**Hand-over note after the customer visit**

The customer sells motion products under its own label to builders of labelling, dispensing and small milling machines, and has them made under contract. It needs an AC servo motor with its drive, sold as one kit that drops into existing machines. Volume is 20,000 kits a year.

**Performance**
- 600 W: 1.91 N m without pause at 3000 rpm, 5.7 N m for short accelerations.
- Supply 220 V, single phase. The cabinet already has a mains filter, 10 A breaker and contactor.
- Absolute position within a turn, at least 17 bits.
- Belt pull 180 N at mid-shaft, thrust 90 N; 20,000 h bearing life.

**Motor**
- Flange 60 mm square, four M5 bolts on a 70 mm circle, pilot 50 h7 and 3 high.
- Shaft 14 h6, ending 30 mm before the flange face, 5 mm key, M4 end thread.
- At most 125 mm behind the flange face, and 50 mm from the axis, leads aside.
- Air at 40 °C, bolted to a bare aluminium plate of 300 x 300 x 12 mm. Water spray: IP65, except at shaft and plugs.

**Drive**
- At most 60 wide, 185 high and 175 mm deep without plugs; IP20.
- Stands against the cabinet's metal back wall, on two M4 screws 160 mm apart, one above the other. Cabinets are dusty and nobody services them.
- Takes the machines' existing cables: 44-way D-sub, six-way IEEE 1394 type, 11-way power plug of 5.08 mm pitch. The motor's leads end in four-way and nine-way plugs of 4.14 mm pitch.
- Faults read and settings made at the drive, safe from accidental knocks.
- An emergency-stop input removes torque. Inside voltage falls below 50 V within 5 minutes of switching off.

**Kit mass:** at most 2.7 kg.

The maker builds motors and electronics. It has machining, moulding, winding, press and board lines, and buys in forgings, castings, sheet metal, extrusions, rubber, magnets, coatings and standard parts.

# The design

## What the duty asks

- Power: 1.91 N m x 314 rad/s = 600 W.
- Belt pull: the bearing centres lie 79 mm apart and the pull acts 23.5 mm ahead of the front one. The front bearing carries 180 x 102.5 / 79 = 234 N, the rear one 54 N.
- Heat: full load has no pause, so heat sizes the winding and picks every material near it.

## Four choices that shape the kit

| Choice | Taken | Rejected, and why |
|---|---|---|
| Winding | Chain core, opened out, wound and rolled shut | Closed ring wound by needle: a 2 mm lane takes 14 of each slot's 47 mm² and raises copper loss from 76 to about 109 W |
| Motor body | Aluminium extrusion | Die casting: 1° of draft over 80.5 mm costs 1.4 mm a side. A steel body adds 0.35 kg and takes the kit to 2.75 kg |
| Position | Magnet and sensor chip | Optical disc: its light source and disc dislike the 110 to 118 °C expected at the encoder |
| Drive cooling | Finned chassis against the cabinet wall | Fan: it clogs in a dusty, unserviced cabinet |

## Torque inside a 60 mm square

The stator has 12 teeth, the rotor 10 poles. The stack is 52 mm long and the rotor 32 mm across, with a 0.4 mm gap. Peak torque asks for a gap shear of 5.7 / (2π x 0.016² x 0.052) = 68 kPa; rated torque asks for 23 kPa. I estimate 0.52 N m/A with hot magnets: 3.7 A rated and, as the teeth begin to saturate, 12 A peak. Twelve amperes crest at 17 A, below the power module's 18 A rating and its 27 A trip. That rating falls as the module warms, so the chips' temperature at peak torque from a hot sink has to be worked out and tested, and a larger module taken if it is too high. At 3000 rpm the motor generates 102 V between leads, 144 V at the crest, against a 310 V bus.

Each coil has 42 turns of 0.6 mm wire, which runs at 3.7 / 0.283 = 13 A/mm². That is high. With 2.6 ohm between leads when cold, it makes about 76 W at 130 °C, so the motor depends on its mounting plate.

Cogging repeats every 6° (60 steps a turn). The magnets therefore lie in two rows, staggered by 3°. A 0.2 mm stainless sleeve retains them.

The stator is 0.09 mm larger than its bore. Heating by 100 K takes away 55 x 11.5e-6 x 100 = 0.06 mm, so 0.03 mm of grip remains at nominal sizes, and a dowel clocks the pack. The tolerances of bore and pack must together stay below that.

## Shaft and bearings

There is no gear. The front 6202 takes thrust both ways, between a shoulder and a screwed retainer. With thrust its equivalent load is 0.56 x 234 + 2.05 x 90 = 315 N: (7650 / 315)³ = 14,300 million turns, or 80,000 h at 3000 rpm. For 20,000 h the load may reach 499 N, which leaves 89 N for the wave washer's push. Its seat grows 0.04 mm more than the steel ring, so the ring is bonded in. The rear 6001 floats under a wave washer, because body and shaft differ by 79 x 11.5e-6 x 90 = 0.08 mm when hot.

The key's side carries 5.7 / 0.007 = 814 N on 2 x 17 mm, or 24 MPa. At the front bearing the belt bends the shaft with 180 x 23.5 = 4230 N mm, or 13 MPa at 15 mm diameter. In the circlip's groove, 14.3 mm across, a notch factor of 3 makes about 34 MPa; C45 stands about 200 in reversed bending.

## Closing the body against spray

Four short M3 screws hold each end. Long screws from end to end would need 80 mm deep holes, and could not hold the front end while the rear is open. The short screws stand beside the corners, whose grooves are left to the customer's M5 bolts.

O-rings seal both spigots and the encoder cover. Gaskets and grommets seal the two lead caps, and a lip seal runs on the shaft. All are FKM, since the body passes 100 °C.

## A drive 50 mm wide

The control board stands behind the sockets, the bus capacitors behind it, and the heat sink fills the rear. The power board runs along the left side and joins all three.

The module loses about 3 x 1.5 V x 3.3 A = 15 W and the bridge 2 x 1 V x 2.3 A = 5 W, before switching losses. The six fins have 12 x 14.5 x 134 mm = 0.023 m² of side. At 6 W/m²K, and 55 K over the air, they shed only 8 W. The rest goes through the 3 mm base and the rear plate into the cabinet's wall. From the module's middle that is 27 mm of base; taken as a strip 100 mm wide, it has 0.027 / (96 x 0.003 x 0.1) = 0.9 K/W, so 20 W costs about 19 K. Hard braking adds up to 0.9² x 50 = 40 W at the resistor; a sensor on the sink trips the drive at 95 °C.

A hinged window covers five digits and four keys. The emergency-stop input darkens all six gate couplers. A 100 kohm bleeder empties 1080 µF from 310 to 50 V in 108 s x 1.82 = 3.3 minutes.

## Materials and processes at 20,000 a year

| Pieces | Material | Process, and what it asks |
|---|---|---|
| Housing | 6063-T6 | Extruded, sawn, bored; one section throughout |
| Front flange, rear bracket, encoder cover | A380 | Die-cast; draft, and stock where they are turned or milled |
| Heat sink | A380 | Die-cast; all fins along one pull |
| Shaft | C45 | Turned, milled, hardened, seats ground |
| Laminations | M400-50A | Stamped; dimples lock the packs |
| Bearing retainer | DC01 | Stamped, zinc plated |
| Balance rings, encoder hub | Brass C360 | Turned |
| Magnet sleeve | Stainless 304 | Cut from thin tube |
| Tooth insulators | PPS-GF40 | Moulded; stand solder and winding heat |
| Encoder carrier | PBT-GF30 | Moulded |
| Lead caps, lead bush | PA6-GF30 V0 | Moulded |
| Shell; window | PC-ABS V0; PC V0 | Moulded; slides for side openings |
| Cap gaskets; insulating sheet | FKM; PC V0 | Die-cut |
| Five boards | FR4 | Etched and populated |

Bearings, seals, magnets, screws, connectors, capacitors and power parts are bought.

## Leads, assembly and service

Both 6 mm leads are finished harnesses with 125 °C cores. They plug in under their caps, so either comes off without opening the motor.

1. The wound stator is shrunk into the housing, and its socket is soldered through the open rear.
2. The rotor goes into the front flange. Its rear bearing, 28 mm across, then passes the 32.8 mm stator bore.
3. Rear bracket, encoder, cover, leads and hot-surface sign follow.
4. In the drive, sheet, resistor and power board go on the sink, then the control and display boards. The shell slides on from the front and latches.

## Check against the brief

| Target | Verdict |
|---|---|
| 1.91 and 5.7 N m at 3000 rpm | To be tested; 3.7 and 12 A estimated |
| Full load at 40 °C on the plate | To be tested; winding estimated at 130 to 140 °C for class F |
| 17 bits, absolute | To be tested; the sensor resolves 21 bits |
| 220 V, 10 A breaker | About 6 A at full load. Peak torque at 3000 rpm asks three to four times as much, as copper loss grows tenfold, so the trip curves of breaker and fuses have to be checked against the longest acceleration |
| 180 N, 90 N, 20,000 h | Bearing fatigue met if the wave washer pushes with less than 89 N; 80,000 h without its push. Grease life to be tested |
| Flange, shaft and plug interfaces | Flange and plugs met at nominal sizes; the M5 heads clear the body by only 0.2 mm, so their fit is to be tested; if they rub, its grooves must go deeper. Shaft missed: it is 14 h6 over its outer 24.5 mm, then 15 |
| Motor 125 behind flange, 50 from axis | Met: 112.5 mm, and 46 mm to the power cap's upper corners |
| IP65 motor, IP20 drive | To be tested |
| Drive 60 x 185 x 175 mm | Met with the window shut: 50 x 167 x 156 over the power header. Missed with it fully open, at 130°: 188 high. The shell must stop it at 110°: hinge at 164 + 27 x sin 44° = 183 mm. The stop's shape has to be worked out, and the model doesn't have it |
| Drive cooling, no servicing | No fan or filter; temperature to be tested on the wall |
| M4 screws 160 apart | Met: 162 - 2 = 160 mm, from hole to slot end |
| Settings guarded | Met: the shut window stands 2 mm in front of the keys |
| Emergency stop | To be tested |
| Below 50 V in 5 minutes | To be tested; 3.3 minutes from 310 V. At worst, from 380 V after braking and with capacitors 20 % over their value, 100 kohm takes 130 s x 2.03 = 4.4 minutes; 120 kohm would take just over 5 |
| 2.7 kg | 2.4 kg estimated; to be weighed |
| 20,000 a year | Processes suit it; tooling not costed |

Weak spots, still open:
- On a 250 x 250 x 6 plate, winding and encoder may pass their limits. A thermistor on the encoder board therefore trips the drive through the encoder's data line, at a limit to be found by test.
- The body exceeds 110 °C at full load and needs a guard wherever hands can reach it. The motor carries a hot-surface sign on its side, and its manual tells the machine's builder to fit a guard that lets air past. Whether the customer's machines have room for one is still to be asked.
- Each bus capacitor carries 1.4 A of ripple against a rating of 1.5 A. That is the mains' share, √(6² - 2.3²) / 4; the inverter's has to be added, and capacitors of higher rating fitted if the total is too much.
- The barb lifts the tongue of the shell's side latch by 0.8 mm, at last 10.8 mm from its root, and strains it there by up to 1.5 x 2.2 x 0.8 / 10.8² = 2.3 %, less what the wall gives. PC-ABS stands about 3 %, and a cracked latch can bare live parts. A tongue 4 mm shorter would reach 1.5 x 2.2 x 0.8 / 6.8² = 5.7 %, so the slits take the place of a fifth groove. The snap is to be tested; if the tongue whitens, the barb must be lower.
- The sink's front wall leaves 57 mm before the upper M4 screw, and the earth screws' lug about 50 mm before the lower one, so both take a short driver, to be tried on a cabinet.

The window's stop holds up the release, and so does the shaft until this is answered: does any hub on your machines need more than 24.5 mm of 14 mm shaft? If one does, the seal must run on 14 mm and the step to 15 must move behind it, where only 0.7 mm is left before the circlip's groove. How the bearing is then held has to be worked out, and the model doesn't have it.

design.py (build123d, millimetres) builds the pieces and their assembly, and ends with product, the parts list, where each made piece names the folder of its shop programs. Its other words: bodies: what moves as one, the first standing still; joins: how the copies of a body hold; joints: a tree, each at 0 in the pose drawn; holds_by: the pair that keeps a setting, or hand, or load; stops: copies that meet at the end of a range; cables: drawn only; order: each copy with the way it comes from, and how far; show: about six seconds of the product at work; stands: false if it is held, hung or bolted down; mounted: what a wall, door or bench holds; window: a spring in windows of both bodies; yearly: how many are made in a year; spec: the ratings, loads, sizes and flows of such a product; drives: what moves each axis; tools: tool points with their payload. Part 1 of 3:

FILE: design.py
"""AC servo kit: a 600 W, 60 mm frame permanent-magnet motor and its single-phase 220 V drive."""

from functools import cache
from math import asin, cos, degrees, radians, sin, tan

from build123d import *


# ---------------------------------------------------------------- motor sizes
# Motor frame: z along the shaft, 0 at the flange face and rising to the rear; y up.
FRAME, CORNER_R = 60, 4.5
BOLT_CIRCLE, BOLT_HOLE = 70, 5.5  # IEC 60072 style 60 mm servo flange
PILOT_D, PILOT_H = 49.99, 3  # 50 h7
FLANGE_T, HOUSING_L, BRACKET_T, COVER_L = 7.5, 80.5, 3.5, 21
BRACKET_Z = FLANGE_T + HOUSING_L
COVER_Z = BRACKET_Z + BRACKET_T
FLAT_HALF, GROOVE_AT, GROOVE_R, BEVEL, BODY_EDGE_R = 18, 20.3, 4.5, 2, 1  # flats and corner grooves of the body
SCREW_NEAR, SCREW_FAR = 16.5, 26.5  # body screws stand like a pinwheel, one beside each corner
NOTCH_R, NOTCH_Z = 3.3, 4
EDGE_BREAK, REAR_BREAK_ANGLE = 0.3, 30  # on both faces of the flange; steep at the rear, where the cutter must pass the spigot
RECESS_D, RECESS_Z, SEAL_BOSS_D = 44, -0.5, 32
CAST_DRAFT, CORE_DRAFT, STOCK = 1.5, 3, 0.5
M3_CLEAR, M25_CLEAR, M2_CLEAR = 3.4, 2.9, 2.4
TAP_DRILL = {2: 1.6, 2.5: 2.05, 3: 2.5, 4: 3.3}
PITCH = {2: 0.4, 2.5: 0.45, 3: 0.5, 4: 0.7}

BORE, FRONT_BORE = 55, 54  # the stator stops on the step between them
SPIGOT_PLAY, SPIGOT_WALL, SPIGOT_L = 0.03, 3, 4
DOWEL, DOWEL_PRESS, DOWEL_Z, DOWEL_TIP, DOWEL_PLAY = (2, 4), 0.02, 73, 26.6, 0.1  # clocks the stator
ORING_BORE, FRONT_ORING_BORE, ORING_CORD, ORING_GAP, ORING_GROOVE_W = 52, 51, 1.5, 1.2, 2
FACE_GROOVE_DEPTH = 1.15  # squeezes the cover's O-ring by 23 %
SEAL_D, SEAL_W, SEAL_Z = 28, 4, -2.8  # rotary lip seal 15 x 28 x 4
SEAL_RUBBER = "rubber FKM"  # all seals of the motor, whose body passes 100 C at rated load
FRONT_BEARING, FRONT_BEARING_Z = (15, 35, 11), 3  # 6202
FRONT_SEAT_D = FRONT_BEARING[1] + 0.02  # H7, with room for retaining compound
REAR_BEARING, REAR_BEARING_Z = (12, 28, 8), 83.5  # 6001
BEARING_GRADE = "2Z C3, grease for 150 C"  # the tight seats and the hot rotor take up the extra clearance
FRONT_BOSS_D, REAR_BOSS_D, WAVE_H, BOSS_FLOOR, BOSS_HOLE = 40, 33, 1, 2, 21
RETAINER_Z = FRONT_BEARING_Z + FRONT_BEARING[2]
RETAINER_D, RETAINER_BORE, RETAINER_T, RETAINER_R = 50, 30, 1.21, 21.5
RETAINER_TAP, RETAINER_DRILL, BODY_TAP, BODY_DRILL = 6.5, 8, 10, 12  # thread and drill depths
COVER_BORE, COVER_END, COVER_LUG, COVER_NOTCH, COVER_SEAT = 50, 2, 7, 4, 29.2  # the notches clear the heads of the bracket's screws by 1
COVER_PILOT_D, COVER_PILOT_BORE, COVER_PILOT_H = 49.6, 46, 2

SHAFT_D, SHAFT_OUT, SHAFT_STEP_Z = 13.995, 30, -5.5  # 14 h6; a hub on the step stays clear of the pilot
SHAFT_TAP, SHAFT_TAP_L, SHAFT_DRILL_L, SHAFT_SINK = 4, 15, 18, 2.6
KEY, KEY_L, KEY_FLOOR, KEY_END, KEY_ANGLE = 5, 22, 4, -7.5, 50  # DIN 6885 A, in a way 3 deep
SEAT_OVER = 0.01  # m5 bearing seats
CLIP_D, CLIP_W, CLIP_T = 14.3, 1.1, 1  # DIN 471 groove for 15
COLLAR_D, CORE_SEAT_D, NECK_D, STUB_D, STUB_Z, STUB_END, STUB_FLAT = 19, 16.03, 15, 7.98, 94, 99, 0.5
CENTRE_DEPTH = 3
CORE_KEY, CORE_KEY_FLOOR, CORE_KEY_PLAY = 4, 6.5, 0.04  # the rotor packs' keyway

TEETH, POLES, STAGGER = 12, 10, 3
SHEET, SHEETS, STACK_Z = 0.5, 104, 23
STACK_L = SHEET * SHEETS  # the stator pack is gauged to this length, or up to one sheet under
STACK_END = STACK_Z + STACK_L
STATOR_D = BORE + 0.09  # still 0.03 tight when the housing is at 120 C
STATOR_BORE, TOOTH_W, SHOE_X, YOKE_X, SLOT_MOUTH = 32.8, 4.6, 17.3, 24.5, 2.2
HINGE_WEB, HINGE_RELIEF, HINGE_L, YOKE_SLIT = 0.5, 0.55, 1, 0.02  # chain core; an oblong relief spreads the bend along the web
DIMPLE_D, DIMPLE_H, DIMPLE_PRESS, DIMPLE_X = 1.2, 0.25, 0.02, 20.5  # half-sheared in the die, they lock each sheet to the next
BOBBIN_WALL, BOBBIN_SADDLE, BOBBIN_H, BOBBIN_FOOT, BOBBIN_LEG, BOBBIN_PLAY = 0.8, 2, 5, 26.4, 2, 0.05
PEG_X, PEG_HOLE, PEG_L = 25.2, 1.2, 2
TERMINAL_D, TERMINAL_X, TERMINAL_Y, TERMINAL_BOSS, TERMINAL_FLOOR, TERMINAL_OUT = 0.8, 25.2, 1.6, 3.6, 1, 0.7
PIN_PRESS = 0.01
LINER_T, LINER_OVER, LINER_LAP = 0.14, 1.5, (20, 23.5)
PAPER_D, PAPER_BORE, CUFF_D, CUFF_BORE, CUFF_L, CUFF_GAP = 52, 33.6, 54, 45, 7.6, 14.4
TURNS, COIL_BUILD, COIL_GAP, WIRE_D = 42, 2.8, 0.3, 0.6
ROTOR_D, ROTOR_BORE, RIB_W, RIB_H, ROTOR_HOLE_D, ROTOR_HOLE_R = 25.2, 16, 0.9, 0.6, 1.8, 10.3
MAGNET_T, MAGNET_EDGE, GLUE = 3.05, 2.4, 0.03
SLEEVE_D, SLEEVE_WALL = 32, 0.2  # 0.12 a side over the magnets, for their scatter and the epoxy
RING_D, RING_T, RING_HUB, RING_LEAD = 31.5, 3, (18.6, 0.4), (0.8, 0.25)  # the rings lead the sleeve on and centre it
COIL_BOARD_D, COIL_BOARD_BORE, COIL_BOARD_T = 53.4, 35, 1.2
COIL_BOARD_Z = STACK_END + BOBBIN_H

HUB_D, HUB_BORE, HUB_L, HUB_DEPTH, HUB_SCREW_Z, SENSE_MAGNET = 16, 8, 8.5, 5.2, 2.5, (10, 2.5)
POST_R, POST_D, CARRIER_BASE, CARRIER_WALL, CARRIER_H = 19.5, 6.2, 2, 1.6, 13.3
CARRIER_BASE_R = REAR_BOSS_D / 2 + 3.1
ENCODER_BOARD_D, BOARD_T, ENCODER_PLUG_Y = 46, 1.6, 18
ENCODER_SOCKET, ENCODER_MOUTH, LEAD_PLUG, LEAD_PLUG_IN, LEAD_PLUG_GRIP = (8, 5.2, 3.5), 22.2, (6.8, 4.6, 2.5), 3, 0.04  # 1.25 pitch, five ways
ENCODER_BOARD_Z = COVER_Z + CARRIER_H
THERMISTOR_AT, THERMISTOR = (0, -12), (2, 1.25, 0.8)  # on the encoder board's front
SIGN_AT, SIGN_R, SIGN_T = (48, 27), 15, 0.15  # (y, z) on the housing's right flat
EARTH_X_Z, EARTH_ANGLE, LUG_T, INNER_BOSS_D, INNER_BOSS_H = (9.6, 77.2), 115, 0.8, 7, 2.5
SPRING_WASHER = (3.2, 7, 0.5)  # DIN 137, pressed flat
LOCK_WASHER = {3: (3.2, 6, 0.4), 4: (4.3, 8, 0.5)}  # DIN 6798 A, pressed flat

LEAD_D, CORE_D = 6, 1.7
CAP_W, CAP_L, CAP_H, CAP_SLOPE, CAP_BLEND, CAP_WALL, CAP_Z = 30, 25, 13.1, 8, 0.5, 2, 73
CAP_SCREW_X, CAP_SCREW_Y, CAP_SEAT, CAP_BOSS_D, CAP_LEAD_Z, CAP_ARCH_D, CAP_ARCH_OUT = 12.5, -3.5, 5.8, 4.8, 6.6, 12.4, 2.5
CAP_INSIDE_R, CAP_ROOT_R = CAP_WALL / 2, 0.9  # between its walls, and at the roots of the screw bosses
CAP_GASKET_T, CAP_FOOT, CAP_FOOT_D = 1.5, 1.2, 4.4  # two feet stop the cap at 20 % of squeeze
CAP_THREAD, ECAP_THREAD = (3.6, 4.25), (4.1, 4.8)  # blind, so that no water passes: thread and drill depths
GROMMET_D, GROMMET_SQUEEZE, GROMMET_L = 8.6, 0.3, 6
TIE_W, TIE_HEAD = 2.5, (3.5, 4.4)
LEAD_SLOT, LEAD_SLOT_Z = (15.6, 5.6), 81
BUSH_H, BUSH_PLAY, BUSH_SKIRT, BUSH_LIP = 2.5, 0.1, (13.6, 4.5), (-3, 5, -3.5, -1.3, 1.2)
BUSH_FLOAT = 0.5  # the bush slides forward in its slot until the contacts lie on the coil board
CONTACT_D, CONTACT_PITCH, CONTACT_FOOT, CONTACT_OUT, STATOR_PLUG = 1, 3, 20, 4.5, (10.6, 4.6, 5.5)
GASKET_WEB = 2.1
ECAP_W, ECAP_L, ECAP_H, ECAP_Z, ECAP_SCREW_X, ECAP_SEAT, ECAP_HOLE = 24, 14, 8.5, 102.5, 8.3, 6.6, 6.5
ECAP_WAY, ECAP_WAY_R, ECAP_GASKET, ECAP_RECESS, FERRULE = (9, 8), 2.5, (1.6, 1), 0.8, (7.6, 2.5)
PLUG_PITCH, SILO, SILO_L, PLUG_BODY_L = 4.14, 3.6, 11, 13.5  # Mini Universal MATE-N-LOK
BOOT_W, BOOT_H, BOOT_NECK, BOOT_L, BOOT_SCREW, BOOT_SINK, BOOT_WINDOW = 19, 18, 12, 24, (6.3, 20), 4, (2.5, 5)
BOOT_RIB = (LEAD_D - 0.4, 3)  # bore and length of the rib that clamps the jacket
MARKER_D, MARKER_L = 4.1, 9.5

# ---------------------------------------------------------------- drive sizes
# Drive frame: origin at the front, left, bottom corner; x across, y to the rear, z up.
DRIVE_W, NOSE_W, NOSE_R, DRIVE_H, DRIVE_D = 50, 45, 1.5, 167, 151
WALL, REAR_WALL, SHELL_DRAFT, INSIDE_R = 2.2, 1.6, 0.55, 1.2
PANEL = [(0, 0), (34, 0), (34, 78.5), (25, 85), (25, 140), (0, 140)]  # raised socket panel (x, z)
PANEL_H = 1
KINK = [(0, 14.5), (26, 11), (55, 13), (DRIVE_H, 0)]  # (z, set-back) of band and grooves
BAND = [(45, 7), (46.6, 10.4), (46.2, 10.9), (47, 11.4), (48.2, 14.4), (47.8, 14.9), (48.6, 15.4), (50, 20.5)]  # (x, y)
GROOVES, GROOVE_Y, GROOVE_PITCH, GROOVE_W, GROOVE_DEPTH, GROOVE_TOP = 4, 32.3, 9.6, 4, 0.6, 157  # a fifth would cross the latch's slits
EDGE = [(87.5, 0), (87.5, 13), (95, 20), (95, 61), (92.5, 69), (92.5, 151), (87.5, 156), (87.5, DRIVE_H)]  # rear edge of the right side (y, z)
LATCH_Z, LATCH_W, LATCH_ROOT, LATCH_SLIT, LATCH_EYE = 84.5, 11.2, 80, 1.5, (88.3, 90.8, 8)
REAR_LATCH_Z, REAR_LATCH_EYE, BARB_W, BARB = (35, 132), (146.8, 149.2, 8), 5.6, 0.8
VENT_W, VENT_L, VENT_ROWS, VENT_X = 2, 13, range(18, 140, 19), range(7, 40, 7)
SIDE_VENT_Y, SIDE_VENT_Z = range(40, 136, 6), (18, 149)
WINDOW_Z, WINDOW_T, WINDOW_DEPTH, WINDOW_PLAY, WINDOW_OPEN = 140, 1.5, 3.4, 0.25, 130
HINGE_Y, HINGE_Z, EAR_R, PIN_D, EYE_D, PIN_L = 7, 164, 3, 3.2, 3.4, 1.7
RUB_D, RUB_H = 5, 0.6  # a collar on each pin spreads the window's ears by 0.3
TAB_X, TAB_Z, TAB_OUT = (33.5, 44), (139, 143), 3
DISPLAY_AT, DISPLAY = (22.5, 155.5), (31, 10, 6.5)  # five digits
KEY_X, KEY_Z, KEY_HOLE = (12, 19, 26, 33), 145.5, 4.9
SWITCH, STEM_D, STEM_TOP, KEY_TRAVEL = (6, 6, 3.4), 3.5, 8, 0.25
STANDOFF_X, STANDOFF, STANDOFF_PILOT, STANDOFF_BOSS_D = (6.2, 38.8), (4.35, 4), (2.8, 1.4), 5  # M2, soldered into the display board
SOCKET_X, DSUB_Z, DSUB_POSTS, DSUB_FLANGE_Y = 17.7, 109, 47.04, 1.5  # IEC 60807 shell size 3
CN2_Z, CN2_W, CN2_H, CN2_L = 71.8, 13.3, 8, 17  # IEEE 1394 outline
HEADER_Z, HEADER_WAYS, HEADER_PITCH, HEADER, HEADER_Y = 34.5, 11, 5.08, (8.4, 12, 58.5), -5
HEADER_LUGS, HEADER_RIB, LAMP_AT = (-21.5, 20), (27, 2), (9, 52)

SINK_X, SINK_T, SINK_H, FIN_X, PLATE_Y, PLATE_X = 32, 3, 166, 49.5, 147.4, 1.9
FINS, FIN_Y, FIN_PITCH, FIN_T, FIN_Z, FIN_HEEL = 6, 101, 7.3, 1.4, (18, 152), 4
FIN_KINK = [(14, 4.5), (40, 1.5), (70, 4.5), (108, 4.5), (147, 0), (156, 0)]  # (z, set-back)
EJECTOR_D = 4.4
EJECTORS = [(144.5, 109, 68.5, 27), (134.5, 96, 45), (144.5, 109, 60, 27), (134.5, 45), (144.5, 109, 60, 27), (134.5, 97, 45)]  # z on each fin
PLATE_STOCK = 0.8  # the rear face is milled flat, to lie on the cabinet's wall
FRONT_WALL_T, MOUNT_D, MOUNT_X, MOUNT_Z = 1.8, 4.5, 42, (2, 162)
EARTH_LUG, EARTH_SEAT, EARTH_X, EARTH_Y = (88, 97.5, 4.4, 11), 4.9, (37.3, 45.6), 92.7
POWER_X, CONTROL_X, DISPLAY_Y = 15, 24, 10.5  # component faces of the three boards
POWER_OUTLINE = [(2.2, 3.6), (146, 3.6), (146, 163.4), (24, 163.4), (24, 65.5), (2.2, 65.5)]  # (y, z)
CONTROL_OUTLINE = [(2.6, 66), (57, 66), (57, 162), (14.6, 162), (14.6, 137), (2.6, 137)]  # (y, z)
DISPLAY_OUTLINE = [(3.2, 140.5), (41.8, 140.5), (41.8, 161.5), (3.2, 161.5)]  # (x, z)
BOARD_SCREWS, EARTHED = [(102, 10), (140, 10), (102, 157), (140, 157), (140, 84)], 3  # (y, z); the first three carry earth
SPACERS, EARTH_SPACER = [(30, 76), (52, 71.5), (52, 157)], (30, 157)  # (y, z); the brass one earths the sockets' shells
BOARD_HOLE, ACCESS_HOLE, SINK_BOSS_D, PAD_H, SHEET_T = 3.2, 6.5, 6, 3, 0.5
SINK_TAP, SINK_DRILL, BACK_BOSS_H = 7.5, 8.5, 4.5
MODULE_AT, MODULE, MODULE_SCREWS, MODULE_SLOT, MODULE_ROWS = (120, 48.8), (44.4, 22, 5.4), 39.3, 3.5, (11.77, -13.46)  # SDIP-25L
MODULE_GAP, PEDESTAL_CORES = 8.5, (5, 4, 7.5, 5.5)  # hot face over the board, for legs of 11.7; count, width, half length and depth
SENSOR_AT, SENSOR_PINS_Y, SENSOR_LUG_T = (116, 72), 127.5, 0.6
BRIDGE_AT, BRIDGE, BRIDGE_PINS_Y = (117, 93), (18.5, 22, 3.5), 103  # GBU
RESISTOR_AT, RESISTOR, RESISTOR_SCREWS = (121, 130), (32, 26, 9), 39
CAPACITORS, CAPACITOR = [(79.5, 31), (79.5, 56.5), (76, 98), (76, 123.5)], (25, 30)
RELAY_AT, RELAY, CHOPPER_AT = (56, 53.6), (20, 10, 15.5), (37.2, 40.6)
TRANSFORMER_AT, TRANSFORMER = (72, 149.5), (19, 18, 16)  # EE16
LINK_AT, LINK_WAYS, BRAKE_PLUG_AT, DISPLAY_LINK_Z = (36, 116), 10, (30.5, 37), 151
LINK_PITCH, LINK_BASE, LINK_POST, LINK_SOCKET_H, LAMP_PINS = 2.54, 2.5, (0.64, 6), 5.7, (11.5, 49.7)  # a low socket, which mates from 8.2
DISPLAY_WAYS, DISPLAY_PITCH, DISPLAY_BASE, DISPLAY_POST, DISPLAY_SOCKET_L = 8, 2, 2.5, (0.5, 4), 6.35
LINK_PINS = "+5V +5V GND GND WH WL VH VL UH UL GATES BRAKE FAULT +3V3 VBUS GND IV+ IV- IU+ IU-"
DISPLAY_PINS = "+3V3 +3V3 GND SCL GND SDA IRQ GND"

MOTOR = Location(Plane((0, 0, FRAME / 2), x_dir=(-1, 0, 0), z_dir=(0, 1, 0)))
DRIVE = Pos(-81, -33.5, 0)
BASE = (Align.CENTER, Align.CENTER, Align.MIN)
HANG = (Align.CENTER, Align.CENTER, Align.MAX)


# ---------------------------------------------------------------- shared sketches and features
def polar(r, angle):
    return r * cos(radians(angle)), r * sin(radians(angle))


def turn(point, angle):
    x, y = point
    return x * cos(radians(angle)) - y * sin(radians(angle)), x * sin(radians(angle)) + y * cos(radians(angle))


def along(table, at):
    """The value of a table of (place, value) pairs at a place."""
    for (a, u), (b, v) in zip(table, table[1:]):
        if at <= b:
            return u + (v - u) * (at - a) / (b - a)
    return table[-1][1]


def outline(points, plane=Plane.XY, radius=0):
    area = sum(a[0] * b[1] - b[0] * a[1] for a, b in zip(points, [*points[1:], points[0]]))
    with BuildSketch(plane) as sketch:
        Polygon(*(points if area > 0 else points[::-1]), align=None)
        if radius:
            fillet(sketch.vertices(), radius)
    return sketch.sketch


def panel(u0, u1, v0, v1, plane=Plane.XY, radius=0):
    return outline([(u0, v0), (u1, v0), (u1, v1), (u0, v1)], plane, radius)


def half_section(points):
    """(radius, z) points, to be revolved about Z."""
    return outline(points, Plane.XZ)


def brick(x0, x1, y0, y1, z0, z1):
    with BuildPart() as part:
        extrude(panel(x0, x1, y0, y1, Plane.XY.offset(z0)), z1 - z0)
    return part.part


def tapped(d, depth, drilled=0, flat=False):
    """A tapped hole down from z = 0; a blind one goes on at the tap drill's size, to a point or a flat floor."""
    r = TAP_DRILL[d] / 2
    tip = [(r, -depth), (r, -drilled), (0, -drilled - (0 if flat else 0.6 * r))] if drilled else [(0, -depth)]
    with BuildPart() as hole:
        revolve(half_section([(0, 0), (d / 2, 0), (d / 2, -depth), *tip]), Axis.Z)
    return hole.part


def across(y):
    """The (x, z) plane of the drive at y, facing the front."""
    return Plane.XZ.offset(-y)


def side(x):
    """The (y, z) plane of the drive at x, facing right."""
    return Plane.YZ.offset(x)


QUARTERS = (0, 90, 180, 270)
TIE_SCREWS = [turn((SCREW_NEAR, SCREW_FAR), a) for a in QUARTERS]
COVER_SCREWS = [turn((-SCREW_NEAR, SCREW_FAR), a) for a in QUARTERS]
BOLTS = [polar(BOLT_CIRCLE / 2, 45 + a) for a in QUARTERS]
RETAINER_SCREWS = [polar(RETAINER_R, a) for a in (90, 210, 330)]
POSTS = [(POST_R, 0), (-POST_R, 0)]
TOOTH_ANGLES = [360 / TEETH * (k + 0.5) for k in range(TEETH)]
HALF_SLOT = tan(radians(180 / TEETH))
DOWEL_ANGLE = TOOTH_ANGLES[2]  # the tooth that lies under the power cap


def body_section(plane=Plane.XY, inset=0):
    """The motor's section: four flats, and a groove along each corner for the mounting bolt."""
    flat, groove, end = FRAME / 2 - inset, GROOVE_AT - inset, FLAT_HALF - inset / 2
    corner = [(flat, end), (flat - BEVEL, groove), (groove, groove), (groove, flat - BEVEL), (end, flat)]
    with BuildSketch(plane) as sketch:
        Polygon(*[turn(p, a) for a in QUARTERS for p in corner], align=None)
        fillet(sketch.vertices().sort_by_distance((0, 0))[:4], GROOVE_R)
        fillet([v for v in sketch.vertices() if max(abs(v.X), abs(v.Y)) > flat - BEVEL - 0.01], BODY_EDGE_R)
    return sketch.sketch


def notches(hand, radius, plane=Plane.XY):
    """Four screw notches, open to the flats. hand: 1 at the tie screws, -1 at the cover screws."""
    with BuildSketch(plane) as sketch:
        for a in QUARTERS:
            with Locations(turn((hand * SCREW_NEAR, SCREW_FAR + 4), a)):
                SlotCenterToCenter(8, 2 * radius, rotation=a + 90)
    return sketch.sketch


def scallops(hand, radius, plane=Plane.XY):
    """Screw notches that also open into the corner groove."""
    near, far = SCREW_NEAR - radius, SCREW_FAR - radius
    with BuildSketch(plane) as sketch:
        for a in QUARTERS:
            with Locations(turn((hand * (near + 8), far + 8), a)):
                RectangleRounded(16, 16, radius)
    return sketch.sketch


# ---------------------------------------------------------------- motor: frame
GROOVE_Z = SPIGOT_L / 2 - 0.1  # middle of the O-ring groove, from the spigot's shoulder


def spigot_cut(bore, shoulder, way):
    """What the lathe takes off round the spigot for a bore: shoulder, O-ring groove and lead-in."""
    r, g, w = (bore - SPIGOT_PLAY) / 2, bore / 2 - ORING_GAP, ORING_GROOVE_W / 2
    points = [(45, 0), (r, 0), (r, GROOVE_Z - w), (g, GROOVE_Z - w), (g, GROOVE_Z + w), (r, GROOVE_Z + w),
              (r, SPIGOT_L - 0.5), (r - 0.5, SPIGOT_L), (r - 0.5, SPIGOT_L + 0.1), (45, SPIGOT_L + 0.1)]
    return half_section([(x, shoulder + way * z) for x, z in points])


def cone(r, z0, z1, draft):
    """Two (radius, z) points of a drafted wall that has radius r at z1; a positive draft is wider at z0."""
    return [(r + abs(z1 - z0) * tan(radians(draft)), z0), (r, z1)]


@cache
def flange_casting():
    rear, pocket, inside = FLANGE_T + STOCK, FRONT_BEARING_Z, FRONT_BORE / 2 - SPIGOT_WALL
    with BuildPart() as part:
        with BuildSketch(Plane.XY.offset(rear).reverse()):
            RectangleRounded(FRAME, FRAME, CORNER_R)
        extrude(amount=rear + STOCK, taper=1)
        extrude(notches(1, NOTCH_R + 0.25, Plane.XY.offset(-STOCK)), NOTCH_Z + STOCK, taper=CORE_DRAFT, mode=Mode.SUBTRACT)
        # a cast bevel, deeper than the stock, so that the turned face has no sharp edge
        chamfer(part.edges().group_by(Axis.Z)[0], STOCK + EDGE_BREAK)
        # pilot with its recess and seal boss
        revolve(half_section([(0, 0), (PILOT_D / 2 + STOCK + 0.1, 0), (PILOT_D / 2 + STOCK, -PILOT_H), (RECESS_D / 2, -PILOT_H),
                              (RECESS_D / 2 - 0.6, RECESS_Z - 0.2), (SEAL_BOSS_D / 2 + 1.4, RECESS_Z - 0.2),
                              (SEAL_BOSS_D / 2, -PILOT_H), (0, -PILOT_H)]), Axis.Z)
        # spigot, cored ring and bearing boss
        revolve(half_section([(0, rear), *cone(FRONT_BORE / 2 + STOCK, rear, FLANGE_T + SPIGOT_L, CAST_DRAFT), (0, FLANGE_T + SPIGOT_L)]), Axis.Z)
        boss = cone(FRONT_BOSS_D / 2, pocket, RETAINER_Z + STOCK, CORE_DRAFT)
        revolve(half_section([(0, pocket), *boss, (0, RETAINER_Z + STOCK)]), Axis.Z)
        with BuildSketch(Plane.XZ) as cored:
            add(outline([*boss[::-1], *cone(inside, pocket, FLANGE_T + SPIGOT_L, -CORE_DRAFT), (inside, RETAINER_Z + STOCK)]))
            fillet(cored.vertices().group_by(Axis.Y)[0], 1)
        revolve(axis=Axis.Z, mode=Mode.SUBTRACT)
        # three ribs, each with a boss for the retainer
        with BuildSketch(Plane.XY.offset(pocket)):
            with PolarLocations(RETAINER_R + 1, 3, start_angle=90):
                Rectangle(7, 7.6)
        extrude(amount=FLANGE_T + SPIGOT_L - pocket, taper=CORE_DRAFT)
        with Locations(*[(x, y, FLANGE_T + SPIGOT_L) for x, y in RETAINER_SCREWS]):
            Cone(3.2, 3, RETAINER_Z + STOCK - FLANGE_T - SPIGOT_L, align=BASE)
        revolve(half_section([(0, -PILOT_H), *cone(SEAL_D / 2 - STOCK, pocket - STOCK, -PILOT_H, -CORE_DRAFT)[::-1],
                              *cone(FRONT_BEARING[1] / 2 - 0.3, pocket - STOCK, RETAINER_Z + STOCK, -CORE_DRAFT), (0, RETAINER_Z + STOCK)]), Axis.Z, mode=Mode.SUBTRACT)
    return part.part


def make_front_flange():
    seat, seal = FRONT_SEAT_D / 2, SEAL_D / 2
    with BuildPart() as part:
        add(flange_casting())
        # face and pilot
        revolve(half_section([(45, 0), (PILOT_D / 2, 0), (PILOT_D / 2, 0.3 - PILOT_H), (PILOT_D / 2 - 0.3, -PILOT_H), (45, -PILOT_H)]), Axis.Z, mode=Mode.SUBTRACT)
        revolve(spigot_cut(FRONT_BORE, FLANGE_T, 1), Axis.Z, mode=Mode.SUBTRACT)
        back = part.faces().filter_by(Plane.XY).filter_by_position(Axis.Z, FLANGE_T - 0.01, FLANGE_T + 0.01).sort_by(SortBy.AREA)[-1]
        chamfer(back.outer_wire().edges(), EDGE_BREAK, EDGE_BREAK / tan(radians(REAR_BREAK_ANGLE)), reference=back)
        # seal seat, bearing seat and the retainer's face
        revolve(half_section([(0, -PILOT_H), (seal + 0.4, -PILOT_H), (seal, 0.4 - PILOT_H), (seal, FRONT_BEARING_Z), (seat, FRONT_BEARING_Z),
                              (seat, RETAINER_Z - 0.4), (seat + 0.4, RETAINER_Z), (26, RETAINER_Z), (26, RETAINER_Z + 1), (0, RETAINER_Z + 1)]), Axis.Z, mode=Mode.SUBTRACT)
        with Locations(Plane.XY.offset(FLANGE_T)):
            with Locations(*BOLTS):
                Hole(BOLT_HOLE / 2)
            with Locations(*TIE_SCREWS):
                Hole(M3_CLEAR / 2)
        with Locations(*[(x, y, RETAINER_Z) for x, y in RETAINER_SCREWS]):
            add(tapped(2.5, RETAINER_TAP, RETAINER_DRILL), mode=Mode.SUBTRACT)
    return part.part


def radial(r, z, angle):
    """At a radius and an angle, with z pointing outward."""
    return Pos(*polar(r, angle), z) * Rot(0, 0, angle) * Rot(0, 90, 0)


def make_housing():
    r, front, step = BORE / 2, FRONT_BORE / 2, STACK_Z - FLANGE_T
    with BuildPart() as part:
        extrude(body_section(), HOUSING_L)
        revolve(half_section([(0, 0), (front + 0.5, 0), (front, 0.5), (front, step), (r, step),
                              (r, HOUSING_L - 0.5), (r + 0.5, HOUSING_L), (0, HOUSING_L)]), Axis.Z, mode=Mode.SUBTRACT)
        with Locations(*[Pos(x, y, 0) * Rot(180, 0, 0) for x, y in TIE_SCREWS], *[Pos(x, y, HOUSING_L) for x, y in TIE_SCREWS + COVER_SCREWS]):
            add(tapped(3, BODY_TAP, BODY_DRILL), mode=Mode.SUBTRACT)
        # way for the power lead, and the cap's screws
        with BuildSketch(Plane.XZ.offset(-FRAME / 2)):
            with Locations((0, LEAD_SLOT_Z - FLANGE_T)):
                SlotOverall(*LEAD_SLOT)
        extrude(amount=5, mode=Mode.SUBTRACT)
        with Locations(*[Pos(x, FRAME / 2, CAP_Z + CAP_SCREW_Y - FLANGE_T) * Rot(-90, 0, 0) for x in (-CAP_SCREW_X, CAP_SCREW_X)]):
            add(tapped(2, *CAP_THREAD, flat=True), mode=Mode.SUBTRACT)
        # under the cap: the earth screw's thread and the dowel's hole
        with Locations(Pos(-EARTH_X_Z[0], FRAME / 2, EARTH_X_Z[1] - FLANGE_T) * Rot(-90, 0, 0)):
            add(tapped(3, 6), mode=Mode.SUBTRACT)
        with Locations(radial(DOWEL_TIP, DOWEL_Z - FLANGE_T, DOWEL_ANGLE)):
            Cylinder((DOWEL[0] - DOWEL_PRESS) / 2, 6, align=BASE, mode=Mode.SUBTRACT)
    return part.part


REAR_SEAT_Z = REAR_BEARING_Z - BRACKET_Z  # in the bracket's own z
REAR_FLOOR_Z = REAR_SEAT_Z + REAR_BEARING[2] + WAVE_H
REAR_SEAT_D = REAR_BEARING[1] + 0.01  # G6: the outer ring floats
ORING_R = (ORING_BORE + ORING_CORD) / 2


@cache
def bracket_casting():
    top = REAR_FLOOR_Z + BOSS_FLOOR
    with BuildPart() as part:
        loft([body_section(Plane.XY.offset(-STOCK)), body_section(Plane.XY.offset(BRACKET_T), 0.08)])
        # spigot, bearing boss and the cover's pilot
        revolve(half_section([*cone(BORE / 2 - SPIGOT_WALL, 0, -SPIGOT_L, -CORE_DRAFT), *cone(BORE / 2 + STOCK, 0, -SPIGOT_L, CAST_DRAFT)[::-1]]), Axis.Z)
        revolve(half_section([(0, 0), *cone(REAR_BOSS_D / 2, 0, REAR_SEAT_Z, CORE_DRAFT), (0, REAR_SEAT_Z)]), Axis.Z)
        revolve(half_section([(0, BRACKET_T), *cone(REAR_BOSS_D / 2 - 0.2, BRACKET_T, top, CORE_DRAFT), (0, top)]), Axis.Z)
        revolve(half_section([*cone(COVER_PILOT_BORE / 2, BRACKET_T, BRACKET_T + COVER_PILOT_H, -CORE_DRAFT),
                              *cone(COVER_PILOT_D / 2 - 0.1, BRACKET_T, BRACKET_T + COVER_PILOT_H, CORE_DRAFT)[::-1]]), Axis.Z)
        # groove for the cover's O-ring, and bosses for the encoder's screws
        floor = BRACKET_T - FACE_GROOVE_DEPTH
        revolve(half_section([*cone(ORING_R - ORING_GROOVE_W / 2 - 0.1, floor, BRACKET_T, CORE_DRAFT),
                              *cone(ORING_R + ORING_GROOVE_W / 2 + 0.1, floor, BRACKET_T, -CORE_DRAFT)[::-1]]), Axis.Z, mode=Mode.SUBTRACT)
        with Locations(*[(x, y, -INNER_BOSS_H) for x, y in POSTS]):
            Cone(INNER_BOSS_D / 2 - 0.15, INNER_BOSS_D / 2, INNER_BOSS_H, align=BASE)
        revolve(half_section([(0, REAR_SEAT_Z), *cone(REAR_SEAT_D / 2 - 0.3, REAR_FLOOR_Z - STOCK, REAR_SEAT_Z, -CORE_DRAFT)[::-1],
                              *cone(BOSS_HOLE / 2, REAR_FLOOR_Z - STOCK, top, -CORE_DRAFT), (0, top)]), Axis.Z, mode=Mode.SUBTRACT)
    return part.part


def make_rear_bracket():
    r = REAR_SEAT_D / 2
    with BuildPart() as part:
        add(bracket_casting())
        revolve(spigot_cut(BORE, 0, -1), Axis.Z, mode=Mode.SUBTRACT)
        revolve(half_section([(0, REAR_SEAT_Z), (r + 0.4, REAR_SEAT_Z), (r, REAR_SEAT_Z + 0.4), (r, REAR_FLOOR_Z), (0, REAR_FLOOR_Z)]), Axis.Z, mode=Mode.SUBTRACT)
        with Locations(*[(x, y, BRACKET_T) for x, y in TIE_SCREWS + COVER_SCREWS]):
            Hole(M3_CLEAR / 2)
        with Locations(*[(x, y, BRACKET_T) for x, y in POSTS]):
            add(tapped(2.5, BRACKET_T + INNER_BOSS_H), mode=Mode.SUBTRACT)
    return part.part


@cache
def cover_room():
    """The inside of the encoder cover."""
    with BuildPart() as part:
        revolve(half_section([(0, 0), *cone(COVER_BORE / 2, COVER_L - COVER_END, 0, -2)[::-1], (0, COVER_L - COVER_END)]), Axis.Z)
        fillet(part.edges().filter_by(GeomType.CIRCLE).sort_by(Axis.Z)[-1], 1)
    return part.part


@cache
def cover_casting():
    with BuildPart() as part:
        loft([body_section(), body_section(Plane.XY.offset(COVER_L), 0.45)])
        extrude(scallops(-1, 4, Plane.XY.offset(COVER_L)), COVER_LUG - COVER_L, taper=CAST_DRAFT, mode=Mode.SUBTRACT)
        extrude(scallops(1, NOTCH_R), COVER_NOTCH, taper=CORE_DRAFT, mode=Mode.SUBTRACT)
        add(cover_room(), mode=Mode.SUBTRACT)
    return part.part


ECAP_SEAT_FROM = ECAP_Z - COVER_Z - ECAP_L / 2 - 0.3


def make_encoder_cover():
    at = ECAP_Z - COVER_Z
    with BuildPart() as part:
        add(cover_casting())
        # milled seat of the encoder cap
        add(brick(-25, 25, COVER_SEAT, 31, ECAP_SEAT_FROM, COVER_L), mode=Mode.SUBTRACT)
        # the way through which the lead's plug reaches its socket
        with BuildSketch(Plane.XZ.offset(-COVER_SEAT)):
            with Locations((0, at)):
                RectangleRounded(*ECAP_WAY, ECAP_WAY_R)
        extrude(amount=6, mode=Mode.SUBTRACT)
        with Locations(*[Pos(x, COVER_SEAT, at) * Rot(-90, 0, 0) for x in (-ECAP_SCREW_X, ECAP_SCREW_X)]):
            add(tapped(2.5, *ECAP_THREAD, flat=True), mode=Mode.SUBTRACT)
        with Locations(*COVER_SCREWS):
            Cylinder(M3_CLEAR / 2, COVER_LUG, align=BASE, mode=Mode.SUBTRACT)
    return part.part


def make_bearing_retainer():
    with BuildPart() as part:
        with BuildSketch():
            Circle(RETAINER_D / 2)
            Circle(RETAINER_BORE / 2, mode=Mode.SUBTRACT)
            with Locations(*RETAINER_SCREWS):
                Circle(M25_CLEAR / 2, mode=Mode.SUBTRACT)
        extrude(amount=RETAINER_T)
    return part.part


# ---------------------------------------------------------------- motor: rotor
CLIP_Z = FRONT_BEARING_Z - CLIP_W
RING_Z = STACK_Z - RING_T
CORE_KEY_END = STACK_Z - CORE_KEY / 2 - 0.2
SEATS = [(SHAFT_D, -SHAFT_OUT, SHAFT_STEP_Z), (FRONT_BEARING[0] + SEAT_OVER, SHAFT_STEP_Z, RETAINER_Z),
         (CORE_SEAT_D, RING_Z, STACK_END + RING_T + 1.5), (REAR_BEARING[0] + SEAT_OVER, REAR_BEARING_Z, STUB_Z)]  # ground: diameter, from, to


def shaft_profile(stock=0):
    """(radius, z) from the drive end to the encoder end, with grinding stock on the seats if asked."""
    out, front, core, rear = (seat[0] / 2 for seat in SEATS)
    collar, neck, stub, core_end = COLLAR_D / 2, NECK_D / 2, STUB_D / 2, SEATS[2][2]
    return [(out - 0.6, -SHAFT_OUT), (out + stock, 0.6 + stock - SHAFT_OUT), (out + stock, SHAFT_STEP_Z + 1.6 * stock),
            (front + stock, SHAFT_STEP_Z + 0.8 + 1.6 * stock), (front + stock, RETAINER_Z), (collar, RETAINER_Z), (collar, RING_Z),
            (core + stock, RING_Z), (core + stock, core_end - 1.5), (neck, core_end), (neck, REAR_BEARING_Z),
            (rear + stock, REAR_BEARING_Z), (rear + stock, STUB_Z - 0.5 - stock), (rear - 0.5, STUB_Z), (stub, STUB_Z), (stub, STUB_END - 0.4), (stub - 0.4, STUB_END)]


def make_shaft():
    with BuildPart() as part:
        revolve(half_section([(0, -SHAFT_OUT), *shaft_profile(), (0, STUB_END)]), Axis.Z)
        revolve(half_section([(CLIP_D / 2, CLIP_Z), (9, CLIP_Z), (9, FRONT_BEARING_Z), (CLIP_D / 2, FRONT_BEARING_Z)]), Axis.Z, mode=Mode.SUBTRACT)
        # keyway, open at the shaft's end
        with BuildSketch(Plane.XZ.offset(-KEY_FLOOR)):
            with Locations((0, KEY_END - 15)):
                SlotOverall(30, KEY, rotation=90)
        extrude(amount=-KEY, mode=Mode.SUBTRACT)
        # keyway for the rotor packs, open to the rear
        with BuildSketch(Plane.XZ.offset(-CORE_KEY_FLOOR)):
            with Locations((0, (CORE_KEY_END + STUB_Z) / 2)):
                SlotOverall(STUB_Z - CORE_KEY_END, CORE_KEY, rotation=90)
        extrude(amount=-CORE_KEY, mode=Mode.SUBTRACT)
        # flat for the encoder hub's set screw
        add(brick(-5, 5, STUB_D / 2 - STUB_FLAT, 5, STUB_Z + 0.5, STUB_END), mode=Mode.SUBTRACT)
        with Locations(Pos(0, 0, -SHAFT_OUT) * Rot(180, 0, 0)):
            add(tapped(SHAFT_TAP, SHAFT_TAP_L, SHAFT_DRILL_L), mode=Mode.SUBTRACT)
            Cone(0, SHAFT_SINK, SHAFT_SINK, align=HANG, mode=Mode.SUBTRACT)
        # centre for the tailstock and the grinder
        with Locations((0, 0, STUB_END)):
            Cone(0, CENTRE_DEPTH * tan(radians(30)), CENTRE_DEPTH, align=HANG, mode=Mode.SUBTRACT)
    return part.part


def rotor_outline():
    """The core's rim with a locating rib between each two magnets."""
    with BuildSketch() as sketch:
        Circle(ROTOR_D / 2)
        with PolarLocations(ROTOR_D / 2, POLES, start_angle=STAGGER / 2):
            Rectangle(2 * RIB_H, RIB_W)
    return sketch.sketch


ROTOR_HOLES = [polar(ROTOR_HOLE_R, STAGGER / 2 + 360 / POLES * (k + 0.5)) for k in range(POLES)]
ROTOR_DIMPLES = [polar(ROTOR_HOLE_R, STAGGER / 2 + 360 / POLES * k) for k in range(0, POLES, 2)]
MAGNET_ANGLES = [way * STAGGER / 2 + 360 / POLES * (k + 0.5) for way in (-1, 1) for k in range(POLES)]


def interlocked(sheet, places):
    """A flat sheet with a pit below and a peg above at each place."""
    with BuildPart() as part:
        extrude(sheet, SHEET)
        with Locations(*places):
            Cylinder(DIMPLE_D / 2, DIMPLE_H, align=BASE, mode=Mode.SUBTRACT)
            with Locations((0, 0, SHEET)):
                Cylinder((DIMPLE_D + DIMPLE_PRESS) / 2, DIMPLE_H, align=BASE)
    return part.part


def rotor_bore():
    """The bore with its key tab."""
    with BuildSketch() as sketch:
        Circle(ROTOR_BORE / 2)
        with Locations((0, CORE_KEY_FLOOR + 0.1)):
            Rectangle(CORE_KEY - CORE_KEY_PLAY, CORE_KEY, align=(Align.CENTER, Align.MIN), mode=Mode.SUBTRACT)
    return sketch.sketch


def make_rotor_lamination():
    """The die stacks these in packs of half the length. The ribs stand half the stagger off the key, so two packs back to back give all of it."""
    with BuildSketch() as sheet:
        add(rotor_outline())
        add(rotor_bore(), mode=Mode.SUBTRACT)
        with Locations(*ROTOR_HOLES):
            Circle(ROTOR_HOLE_D / 2, mode=Mode.SUBTRACT)
    return interlocked(sheet.sketch, ROTOR_DIMPLES)


def make_magnet():  # loaf section, thinner at its edges against cogging
    r = ROTOR_D / 2 + GLUE
    half = 180 / POLES - degrees(asin((RIB_W / 2 + 0.05) / r))
    with BuildPart() as part:
        with BuildSketch():
            with BuildLine():
                ThreePointArc(polar(r, -half), (r, 0), polar(r, half))
                Line(polar(r, half), polar(r + MAGNET_EDGE, half))
                ThreePointArc(polar(r + MAGNET_EDGE, half), (r + MAGNET_T, 0), polar(r + MAGNET_EDGE, -half))
                Line(polar(r + MAGNET_EDGE, -half), polar(r, -half))
            make_face()
        extrude(amount=STACK_L / 2)
    return part.part


def make_magnet_sleeve():
    with BuildPart() as part:
        Cylinder(SLEEVE_D / 2, STACK_L + 2 * RING_T, align=BASE)
        Hole(SLEEVE_D / 2 - SLEEVE_WALL)
    return part.part


def ring_profile():
    """(radius, z) of a balance ring's outside, from the hub that bears on the core, clear of its pegs, to the back."""
    r, (hub, step), (lead, slope) = RING_D / 2, RING_HUB, RING_LEAD
    return [(hub / 2, RING_T), (hub / 2, RING_T - step), (r - slope, RING_T - step), (r, RING_T - step - lead), (r, lead), (r - slope, 0)]


def make_balance_ring():
    bore = ROTOR_BORE / 2
    with BuildPart() as part:
        revolve(half_section([*ring_profile(), (bore, 0), (bore, RING_T - 0.3), (bore + 0.3, RING_T)]), Axis.Z)
    return part.part


def make_encoder_hub():
    with BuildPart() as part:
        Cylinder(HUB_D / 2, HUB_L, align=BASE)
        Cylinder(HUB_BORE / 2, HUB_DEPTH, align=BASE, mode=Mode.SUBTRACT)
        chamfer(part.edges().filter_by(GeomType.CIRCLE).group_by(Axis.Z)[0], 0.3)
        with Locations((0, 0, HUB_L)):
            Cylinder(SENSE_MAGNET[0] / 2 + 0.05, SENSE_MAGNET[1], align=HANG, mode=Mode.SUBTRACT)
        with Locations(Pos(0, HUB_D / 2, HUB_SCREW_Z) * Rot(-90, 0, 0)):
            add(tapped(3, 5), mode=Mode.SUBTRACT)
    return part.part


# ---------------------------------------------------------------- motor: stator
def slot_points():
    """One slot, about the +x axis, from its mouth in the bore round the yoke and back."""
    half, mouth = 180 / TEETH, SLOT_MOUTH / 2
    foot, root = turn((SHOE_X, -TOOTH_W / 2), half), turn((YOKE_X, -TOOTH_W / 2), half)
    lip = ((SHOE_X - mouth * sin(radians(half))) / cos(radians(half)), mouth)
    upper = [(STATOR_BORE / 2 - 1, mouth), lip, foot, root]
    return [*upper, (YOKE_X / cos(radians(half)), 0), *[(x, -y) for x, y in upper[::-1]]]


SLOT_ANGLES = [a - 180 / TEETH for a in TOOTH_ANGLES]
SPLIT_ANGLE, RELIEF_R = SLOT_ANGLES[9], STATOR_D / 2 - HINGE_WEB - HINGE_RELIEF / 2
STATOR_DIMPLES = [polar(DIMPLE_X, a) for a in TOOTH_ANGLES]


def rim_notches():
    """One for the dowel, and one that takes the hinge away where the chain's ends meet."""
    return [[turn(p, angle) for p in ((floor, -wide / 2), (STATOR_D / 2 + 0.5, -wide / 2), (STATOR_D / 2 + 0.5, wide / 2), (floor, wide / 2))]
            for angle, floor, wide in ((DOWEL_ANGLE, DOWEL_TIP - 0.15, DOWEL[0] + DOWEL_PLAY), (SPLIT_ANGLE, RELIEF_R, HINGE_L + 0.2))]


def make_stator_lamination():
    """A chain core: the yoke is sheared behind each slot up to a thin hinge at the rim, and right through behind one.
    The die stacks the pack; it is opened out straight, wound tooth by tooth with the slots gaping, and rolled shut again."""
    with BuildSketch() as sheet:
        Circle(STATOR_D / 2)
        Circle(STATOR_BORE / 2, mode=Mode.SUBTRACT)
        with PolarLocations(0, TEETH):
            add(outline(slot_points()), mode=Mode.SUBTRACT)
            add(panel(YOKE_X, RELIEF_R, -YOKE_SLIT / 2, YOKE_SLIT / 2), mode=Mode.SUBTRACT)
        with PolarLocations(RELIEF_R, TEETH):
            SlotOverall(HINGE_L, HINGE_RELIEF, rotation=90, mode=Mode.SUBTRACT)
        with PolarLocations(PEG_X, TEETH, start_angle=TOOTH_ANGLES[0]):
            Circle(PEG_HOLE / 2, mode=Mode.SUBTRACT)
        for notch in rim_notches():
            add(outline(notch), mode=Mode.SUBTRACT)
    return interlocked(sheet.sketch, STATOR_DIMPLES)


TERMINALS = [(TERMINAL_X, -TERMINAL_Y), (TERMINAL_X, TERMINAL_Y)]


def flange_section(x):
    """An insulator's flange, which ends just short of the middle of each slot."""
    return outline([(at, way * (at * HALF_SLOT - 0.15)) for at, way in ((x, -1), (x + BOBBIN_WALL, -1), (x + BOBBIN_WALL, 1), (x, 1))])


def make_tooth_insulator():  # one for each end of a tooth, as the core opens between them; z = 0 lies on the stack
    w, boss = BOBBIN_WALL, TERMINAL_Y + TERMINAL_D / 2 + BOBBIN_WALL
    with BuildPart() as part:
        add(brick(SHOE_X - w, YOKE_X, -TOOTH_W / 2, TOOTH_W / 2, 0, BOBBIN_SADDLE))
        fillet(part.edges().filter_by(Axis.X).group_by(Axis.Z)[-1], w)
        # a flange on the shoe and one on the yoke, which opens for the coil's ends over the terminals' boss
        for x in (SHOE_X - w, YOKE_X):
            extrude(flange_section(x), BOBBIN_H)
        add(brick(YOKE_X, BOBBIN_FOOT, -boss, boss, 0, TERMINAL_BOSS))
        add(brick(YOKE_X, BOBBIN_FOOT, -boss, boss, TERMINAL_BOSS, BOBBIN_H), mode=Mode.SUBTRACT)
        with Locations(*[(x, y, TERMINAL_FLOOR) for x, y in TERMINALS]):
            Cylinder((TERMINAL_D - PIN_PRESS) / 2, BOBBIN_H, align=BASE, mode=Mode.SUBTRACT)
        # two legs astride the shoe and a peg in the yoke hold it square; a pit clears the sheet's dimple
        with BuildSketch():
            add(flange_section(SHOE_X - w))
            lip = SLOT_MOUTH / 2 - BOBBIN_PLAY
            add(outline([turn((r, way * lip), -way * 180 / TEETH) for r, way in ((15, 1), (20, 1), (20, -1), (15, -1))]), mode=Mode.SUBTRACT)
        extrude(amount=-BOBBIN_LEG)
        with Locations((PEG_X, 0, 0)):
            Cone(PEG_HOLE / 2 - 0.1, PEG_HOLE / 2 - BOBBIN_PLAY / 2, PEG_L, align=HANG)
        with Locations((DIMPLE_X, 0, 0)):
            Cylinder(DIMPLE_D / 2 + 0.2, DIMPLE_H + 0.15, align=BASE, mode=Mode.SUBTRACT)
    return part.part


def make_slot_liner():
    """Wraps one side of a coil. After winding, its two flaps are folded over each other in the middle of the slot,
    so that paper closes the mouth and parts the phases. It stands out of the stack at both ends."""
    _, _, foot, root, back, *_ = slot_points()
    side = outline([(SHOE_X / cos(radians(180 / TEETH)), 0), foot, root, back])
    with BuildPart() as part:
        with BuildSketch():
            add(side)
            offset(amount=-LINER_T, kind=Kind.INTERSECTION, mode=Mode.SUBTRACT)
            add(panel(LINER_LAP[1], STATOR_D, 0, LINER_T + 0.01), mode=Mode.SUBTRACT)
            add(panel(LINER_LAP[0], back[0] - LINER_T, LINER_T + 0.01, 2 * LINER_T + 0.01))
        extrude(amount=STACK_L + 2 * LINER_OVER)
    return part.part


def make_end_cuff():  # paper between the terminals and the frame, open at the lead bush
    r = CUFF_D / 2
    with BuildPart() as part:
        revolve(half_section([(r - LINER_T, 0), (r, 0), (r, CUFF_L), (CUFF_BORE / 2, CUFF_L), (CUFF_BORE / 2, CUFF_L - LINER_T), (r - LINER_T, CUFF_L - LINER_T)]), Axis.Z)
        add(brick(-CUFF_GAP / 2, CUFF_GAP / 2, 0, r, LEAD_SLOT_Z - LEAD_SLOT[1] / 2 + 0.5 - STACK_END, CUFF_L), mode=Mode.SUBTRACT)
    return part.part

def make_coil():  # wound in layers on its tooth while the core lies open; each end is wrapped round a terminal
    lined = LINER_T + 0.05
    x0, x1, inner = SHOE_X + lined, YOKE_X - lined, STACK_L + 2 * BOBBIN_SADDLE
    with BuildPart() as part:
        for x in (x0, x1):
            with BuildSketch(Plane.YZ.offset(x)):
                RectangleRounded(2 * (x * HALF_SLOT - COIL_GAP), inner + 2 * COIL_BUILD, 3)
        loft()
        with BuildSketch(Plane.YZ.offset(x0)):
            RectangleRounded(TOOTH_W + 2 * lined, inner, BOBBIN_SADDLE - LINER_OVER)
        extrude(amount=x1 - x0, mode=Mode.SUBTRACT)
        with Locations(*[(x, y, STACK_L / 2 + TERMINAL_BOSS + 0.1) for x, y in TERMINALS]):
            Cylinder(TERMINAL_D / 2 + WIRE_D, WIRE_D, align=BASE)
            Cylinder(TERMINAL_D / 2, WIRE_D, align=BASE, mode=Mode.SUBTRACT)
    return part.part


TERMINAL_PLACES = [turn(p, a) for a in TOOTH_ANGLES for p in TERMINALS]
TERMINAL_HOLE, TERMINAL_L = TERMINAL_D + 0.2, BOBBIN_H - TERMINAL_FLOOR + COIL_BOARD_T + TERMINAL_OUT


def make_coil_board():  # the terminals centre and clock it
    with BuildPart() as part:
        Cylinder(COIL_BOARD_D / 2, COIL_BOARD_T, align=BASE)
        Hole(COIL_BOARD_BORE / 2)
        with Locations(*TERMINAL_PLACES):
            Cylinder(TERMINAL_HOLE / 2, COIL_BOARD_T, align=BASE, mode=Mode.SUBTRACT)
    return part.part


# ---------------------------------------------------------------- motor: encoder, caps and plugs
def make_encoder_carrier():
    r = REAR_BOSS_D / 2 + 0.1
    with BuildPart() as part:
        # a cup on the bracket's boss, open at the top for the lead
        revolve(half_section([(0, 0), (CARRIER_BASE_R, 0), (CARRIER_BASE_R, CARRIER_BASE), (r + 0.3 + CARRIER_WALL, CARRIER_BASE),
                              (r + 0.1 + CARRIER_WALL, CARRIER_H), (0, CARRIER_H)]), Axis.Z)
        extrude(outline([(-8, CARRIER_BASE), (8, CARRIER_BASE), (8.5, CARRIER_H), (-8.5, CARRIER_H)], Plane.XZ), -25, mode=Mode.SUBTRACT)
        with Locations(*POSTS):
            Cone(POST_D / 2, POST_D / 2 - 0.25, CARRIER_H, align=BASE)
            Cone(M25_CLEAR / 2 + 0.15, M25_CLEAR / 2 - 0.05, CARRIER_H, align=BASE, mode=Mode.SUBTRACT)
        revolve(half_section([(0, 0), (r, 0), (r + 0.25, CARRIER_H), (0, CARRIER_H)]), Axis.Z, mode=Mode.SUBTRACT)
    return part.part


def make_encoder_board():
    with BuildPart() as part:
        Cylinder(ENCODER_BOARD_D / 2, BOARD_T, align=BASE)
        with Locations(*POSTS):
            Hole(2.7 / 2)
    return part.part


CAP_SCREWS = [(-CAP_SCREW_X, CAP_SCREW_Y), (CAP_SCREW_X, CAP_SCREW_Y)]
CAP_FRONT = -CAP_L / 2 - CAP_ARCH_OUT


@cache
def cap_room():
    """The hollow of the power cap, between the two screw bosses."""
    with BuildPart() as part:
        extrude(panel(CAP_WALL - CAP_W / 2, CAP_W / 2 - CAP_WALL, CAP_WALL - CAP_L / 2, CAP_L / 2 - CAP_WALL), CAP_H - CAP_WALL, taper=CAP_SLOPE)
        fillet(part.edges().filter_by_position(Axis.Z, 1, CAP_H), CAP_INSIDE_R)
        with BuildSketch():
            with Locations(*[(x * 1.3, y) for x, y in CAP_SCREWS]):
                SlotCenterToCenter(0.6 * CAP_SCREW_X, 8.4)
        extrude(amount=CAP_H, taper=-1, mode=Mode.SUBTRACT)
        fillet(part.edges(Select.NEW).filter_by_position(Axis.Z, 1, CAP_H), CAP_ROOT_R)
    return part.part


def cap_bore():
    """The grommet's seat, which narrows inward."""
    with BuildPart() as part:
        Cone(GROMMET_D / 2 + 0.05, GROMMET_D / 2 - 0.1, GROMMET_L + 1, align=BASE)
    return part.part


def make_power_cap():
    with BuildPart() as part:
        extrude(panel(-CAP_W / 2, CAP_W / 2, -CAP_L / 2, CAP_L / 2, radius=2.5), CAP_H, taper=CAP_SLOPE)
        fillet(part.edges().group_by(Axis.Z)[-1], CAP_BLEND)
        # arch round the lead
        with BuildSketch(Plane.XZ.offset(-CAP_FRONT)):
            with Locations((0, CAP_LEAD_Z)):
                Circle(CAP_ARCH_D / 2)
            Polygon((-CAP_ARCH_D / 2 - 0.4, 0), (CAP_ARCH_D / 2 + 0.4, 0), (CAP_ARCH_D / 2, CAP_LEAD_Z), (-CAP_ARCH_D / 2, CAP_LEAD_Z), align=None)
        extrude(amount=-6)
        extrude(outline([(CAP_FRONT, 0), (CAP_FRONT + 0.4, CAP_H), (CAP_FRONT, CAP_H)], Plane.YZ), CAP_W / 2, both=True, mode=Mode.SUBTRACT)
        with Locations(*CAP_SCREWS):
            Cone(CAP_BOSS_D / 2, CAP_BOSS_D / 2 - 0.15, CAP_SEAT, align=BASE)
            Cone(CAP_FOOT_D / 2 - 0.05, CAP_FOOT_D / 2, CAP_FOOT, align=HANG)
        add(cap_room(), mode=Mode.SUBTRACT)
        with BuildSketch(Plane.XY.offset(CAP_SEAT)):
            with Locations(*[(x * 1.3, y) for x, y in CAP_SCREWS]):
                SlotCenterToCenter(0.6 * CAP_SCREW_X, CAP_BOSS_D + 0.2)
        extrude(amount=CAP_H, taper=-1, mode=Mode.SUBTRACT)
        with Locations(*[(x, y, -CAP_FOOT) for x, y in CAP_SCREWS]):
            Cone(M2_CLEAR / 2 + 0.05, M2_CLEAR / 2 - 0.05, CAP_FOOT + CAP_SEAT, align=BASE, mode=Mode.SUBTRACT)
        with Locations(Pos(0, CAP_FRONT, CAP_LEAD_Z) * Rot(-90, 0, 0)):
            add(cap_bore(), mode=Mode.SUBTRACT)
    return part.part


CONTACT_Z = COIL_BOARD_Z + COIL_BOARD_T + CONTACT_D / 2  # the contacts lie on the coil board's lands
CONTACTS = [(k * CONTACT_PITCH, CONTACT_Z - LEAD_SLOT_Z) for k in (-1, 0, 1)]


def make_lead_bush():  # the stator's socket, in the housing's slot; z = 0 is the housing's top
    (x0, x1, y0, y1, high), (skirt, drop) = BUSH_LIP, BUSH_SKIRT
    with BuildPart() as part:
        with BuildSketch() as body:
            sizes = [size - 2 * BUSH_PLAY for size in LEAD_SLOT]
            SlotOverall(*sizes)
            with Locations((0, BUSH_FLOAT)):
                SlotOverall(*sizes, mode=Mode.INTERSECT)
        extrude(amount=-BUSH_H)
        # a skirt between the contacts and the rear bracket
        with BuildSketch():
            add(body.sketch)
            add(panel(-skirt / 2, skirt / 2, CONTACTS[0][1] + CONTACT_D / 2 + 0.1, LEAD_SLOT[1]), mode=Mode.INTERSECT)
        extrude(amount=-BUSH_H - drop)
        # a lip, off centre, which stops it on the housing and keys the plug
        add(brick(x0, x1, y0, y1, 0, high))
        with Locations(*CONTACTS):
            Cylinder((CONTACT_D - PIN_PRESS) / 2, BUSH_H, align=HANG, mode=Mode.SUBTRACT)
    return part.part


def make_stator_plug():  # its three cores leave toward the front; z = 0 is the housing's top
    (wide, deep, high), (x0, x1, y0, y1, lip) = STATOR_PLUG, BUSH_LIP
    rear = CONTACTS[0][1] + 1.1
    with BuildPart() as part:
        add(brick(-wide / 2, wide / 2, rear - deep, rear, 0, high))
        add(brick(x0 - 0.2, wide / 2, y0, y1 + 0.2, 0, lip + 0.2), mode=Mode.SUBTRACT)
        with Locations(*CONTACTS):
            Cylinder((CONTACT_D - PIN_PRESS) / 2, CONTACT_OUT + 0.3, align=BASE, mode=Mode.SUBTRACT)
    return part.part
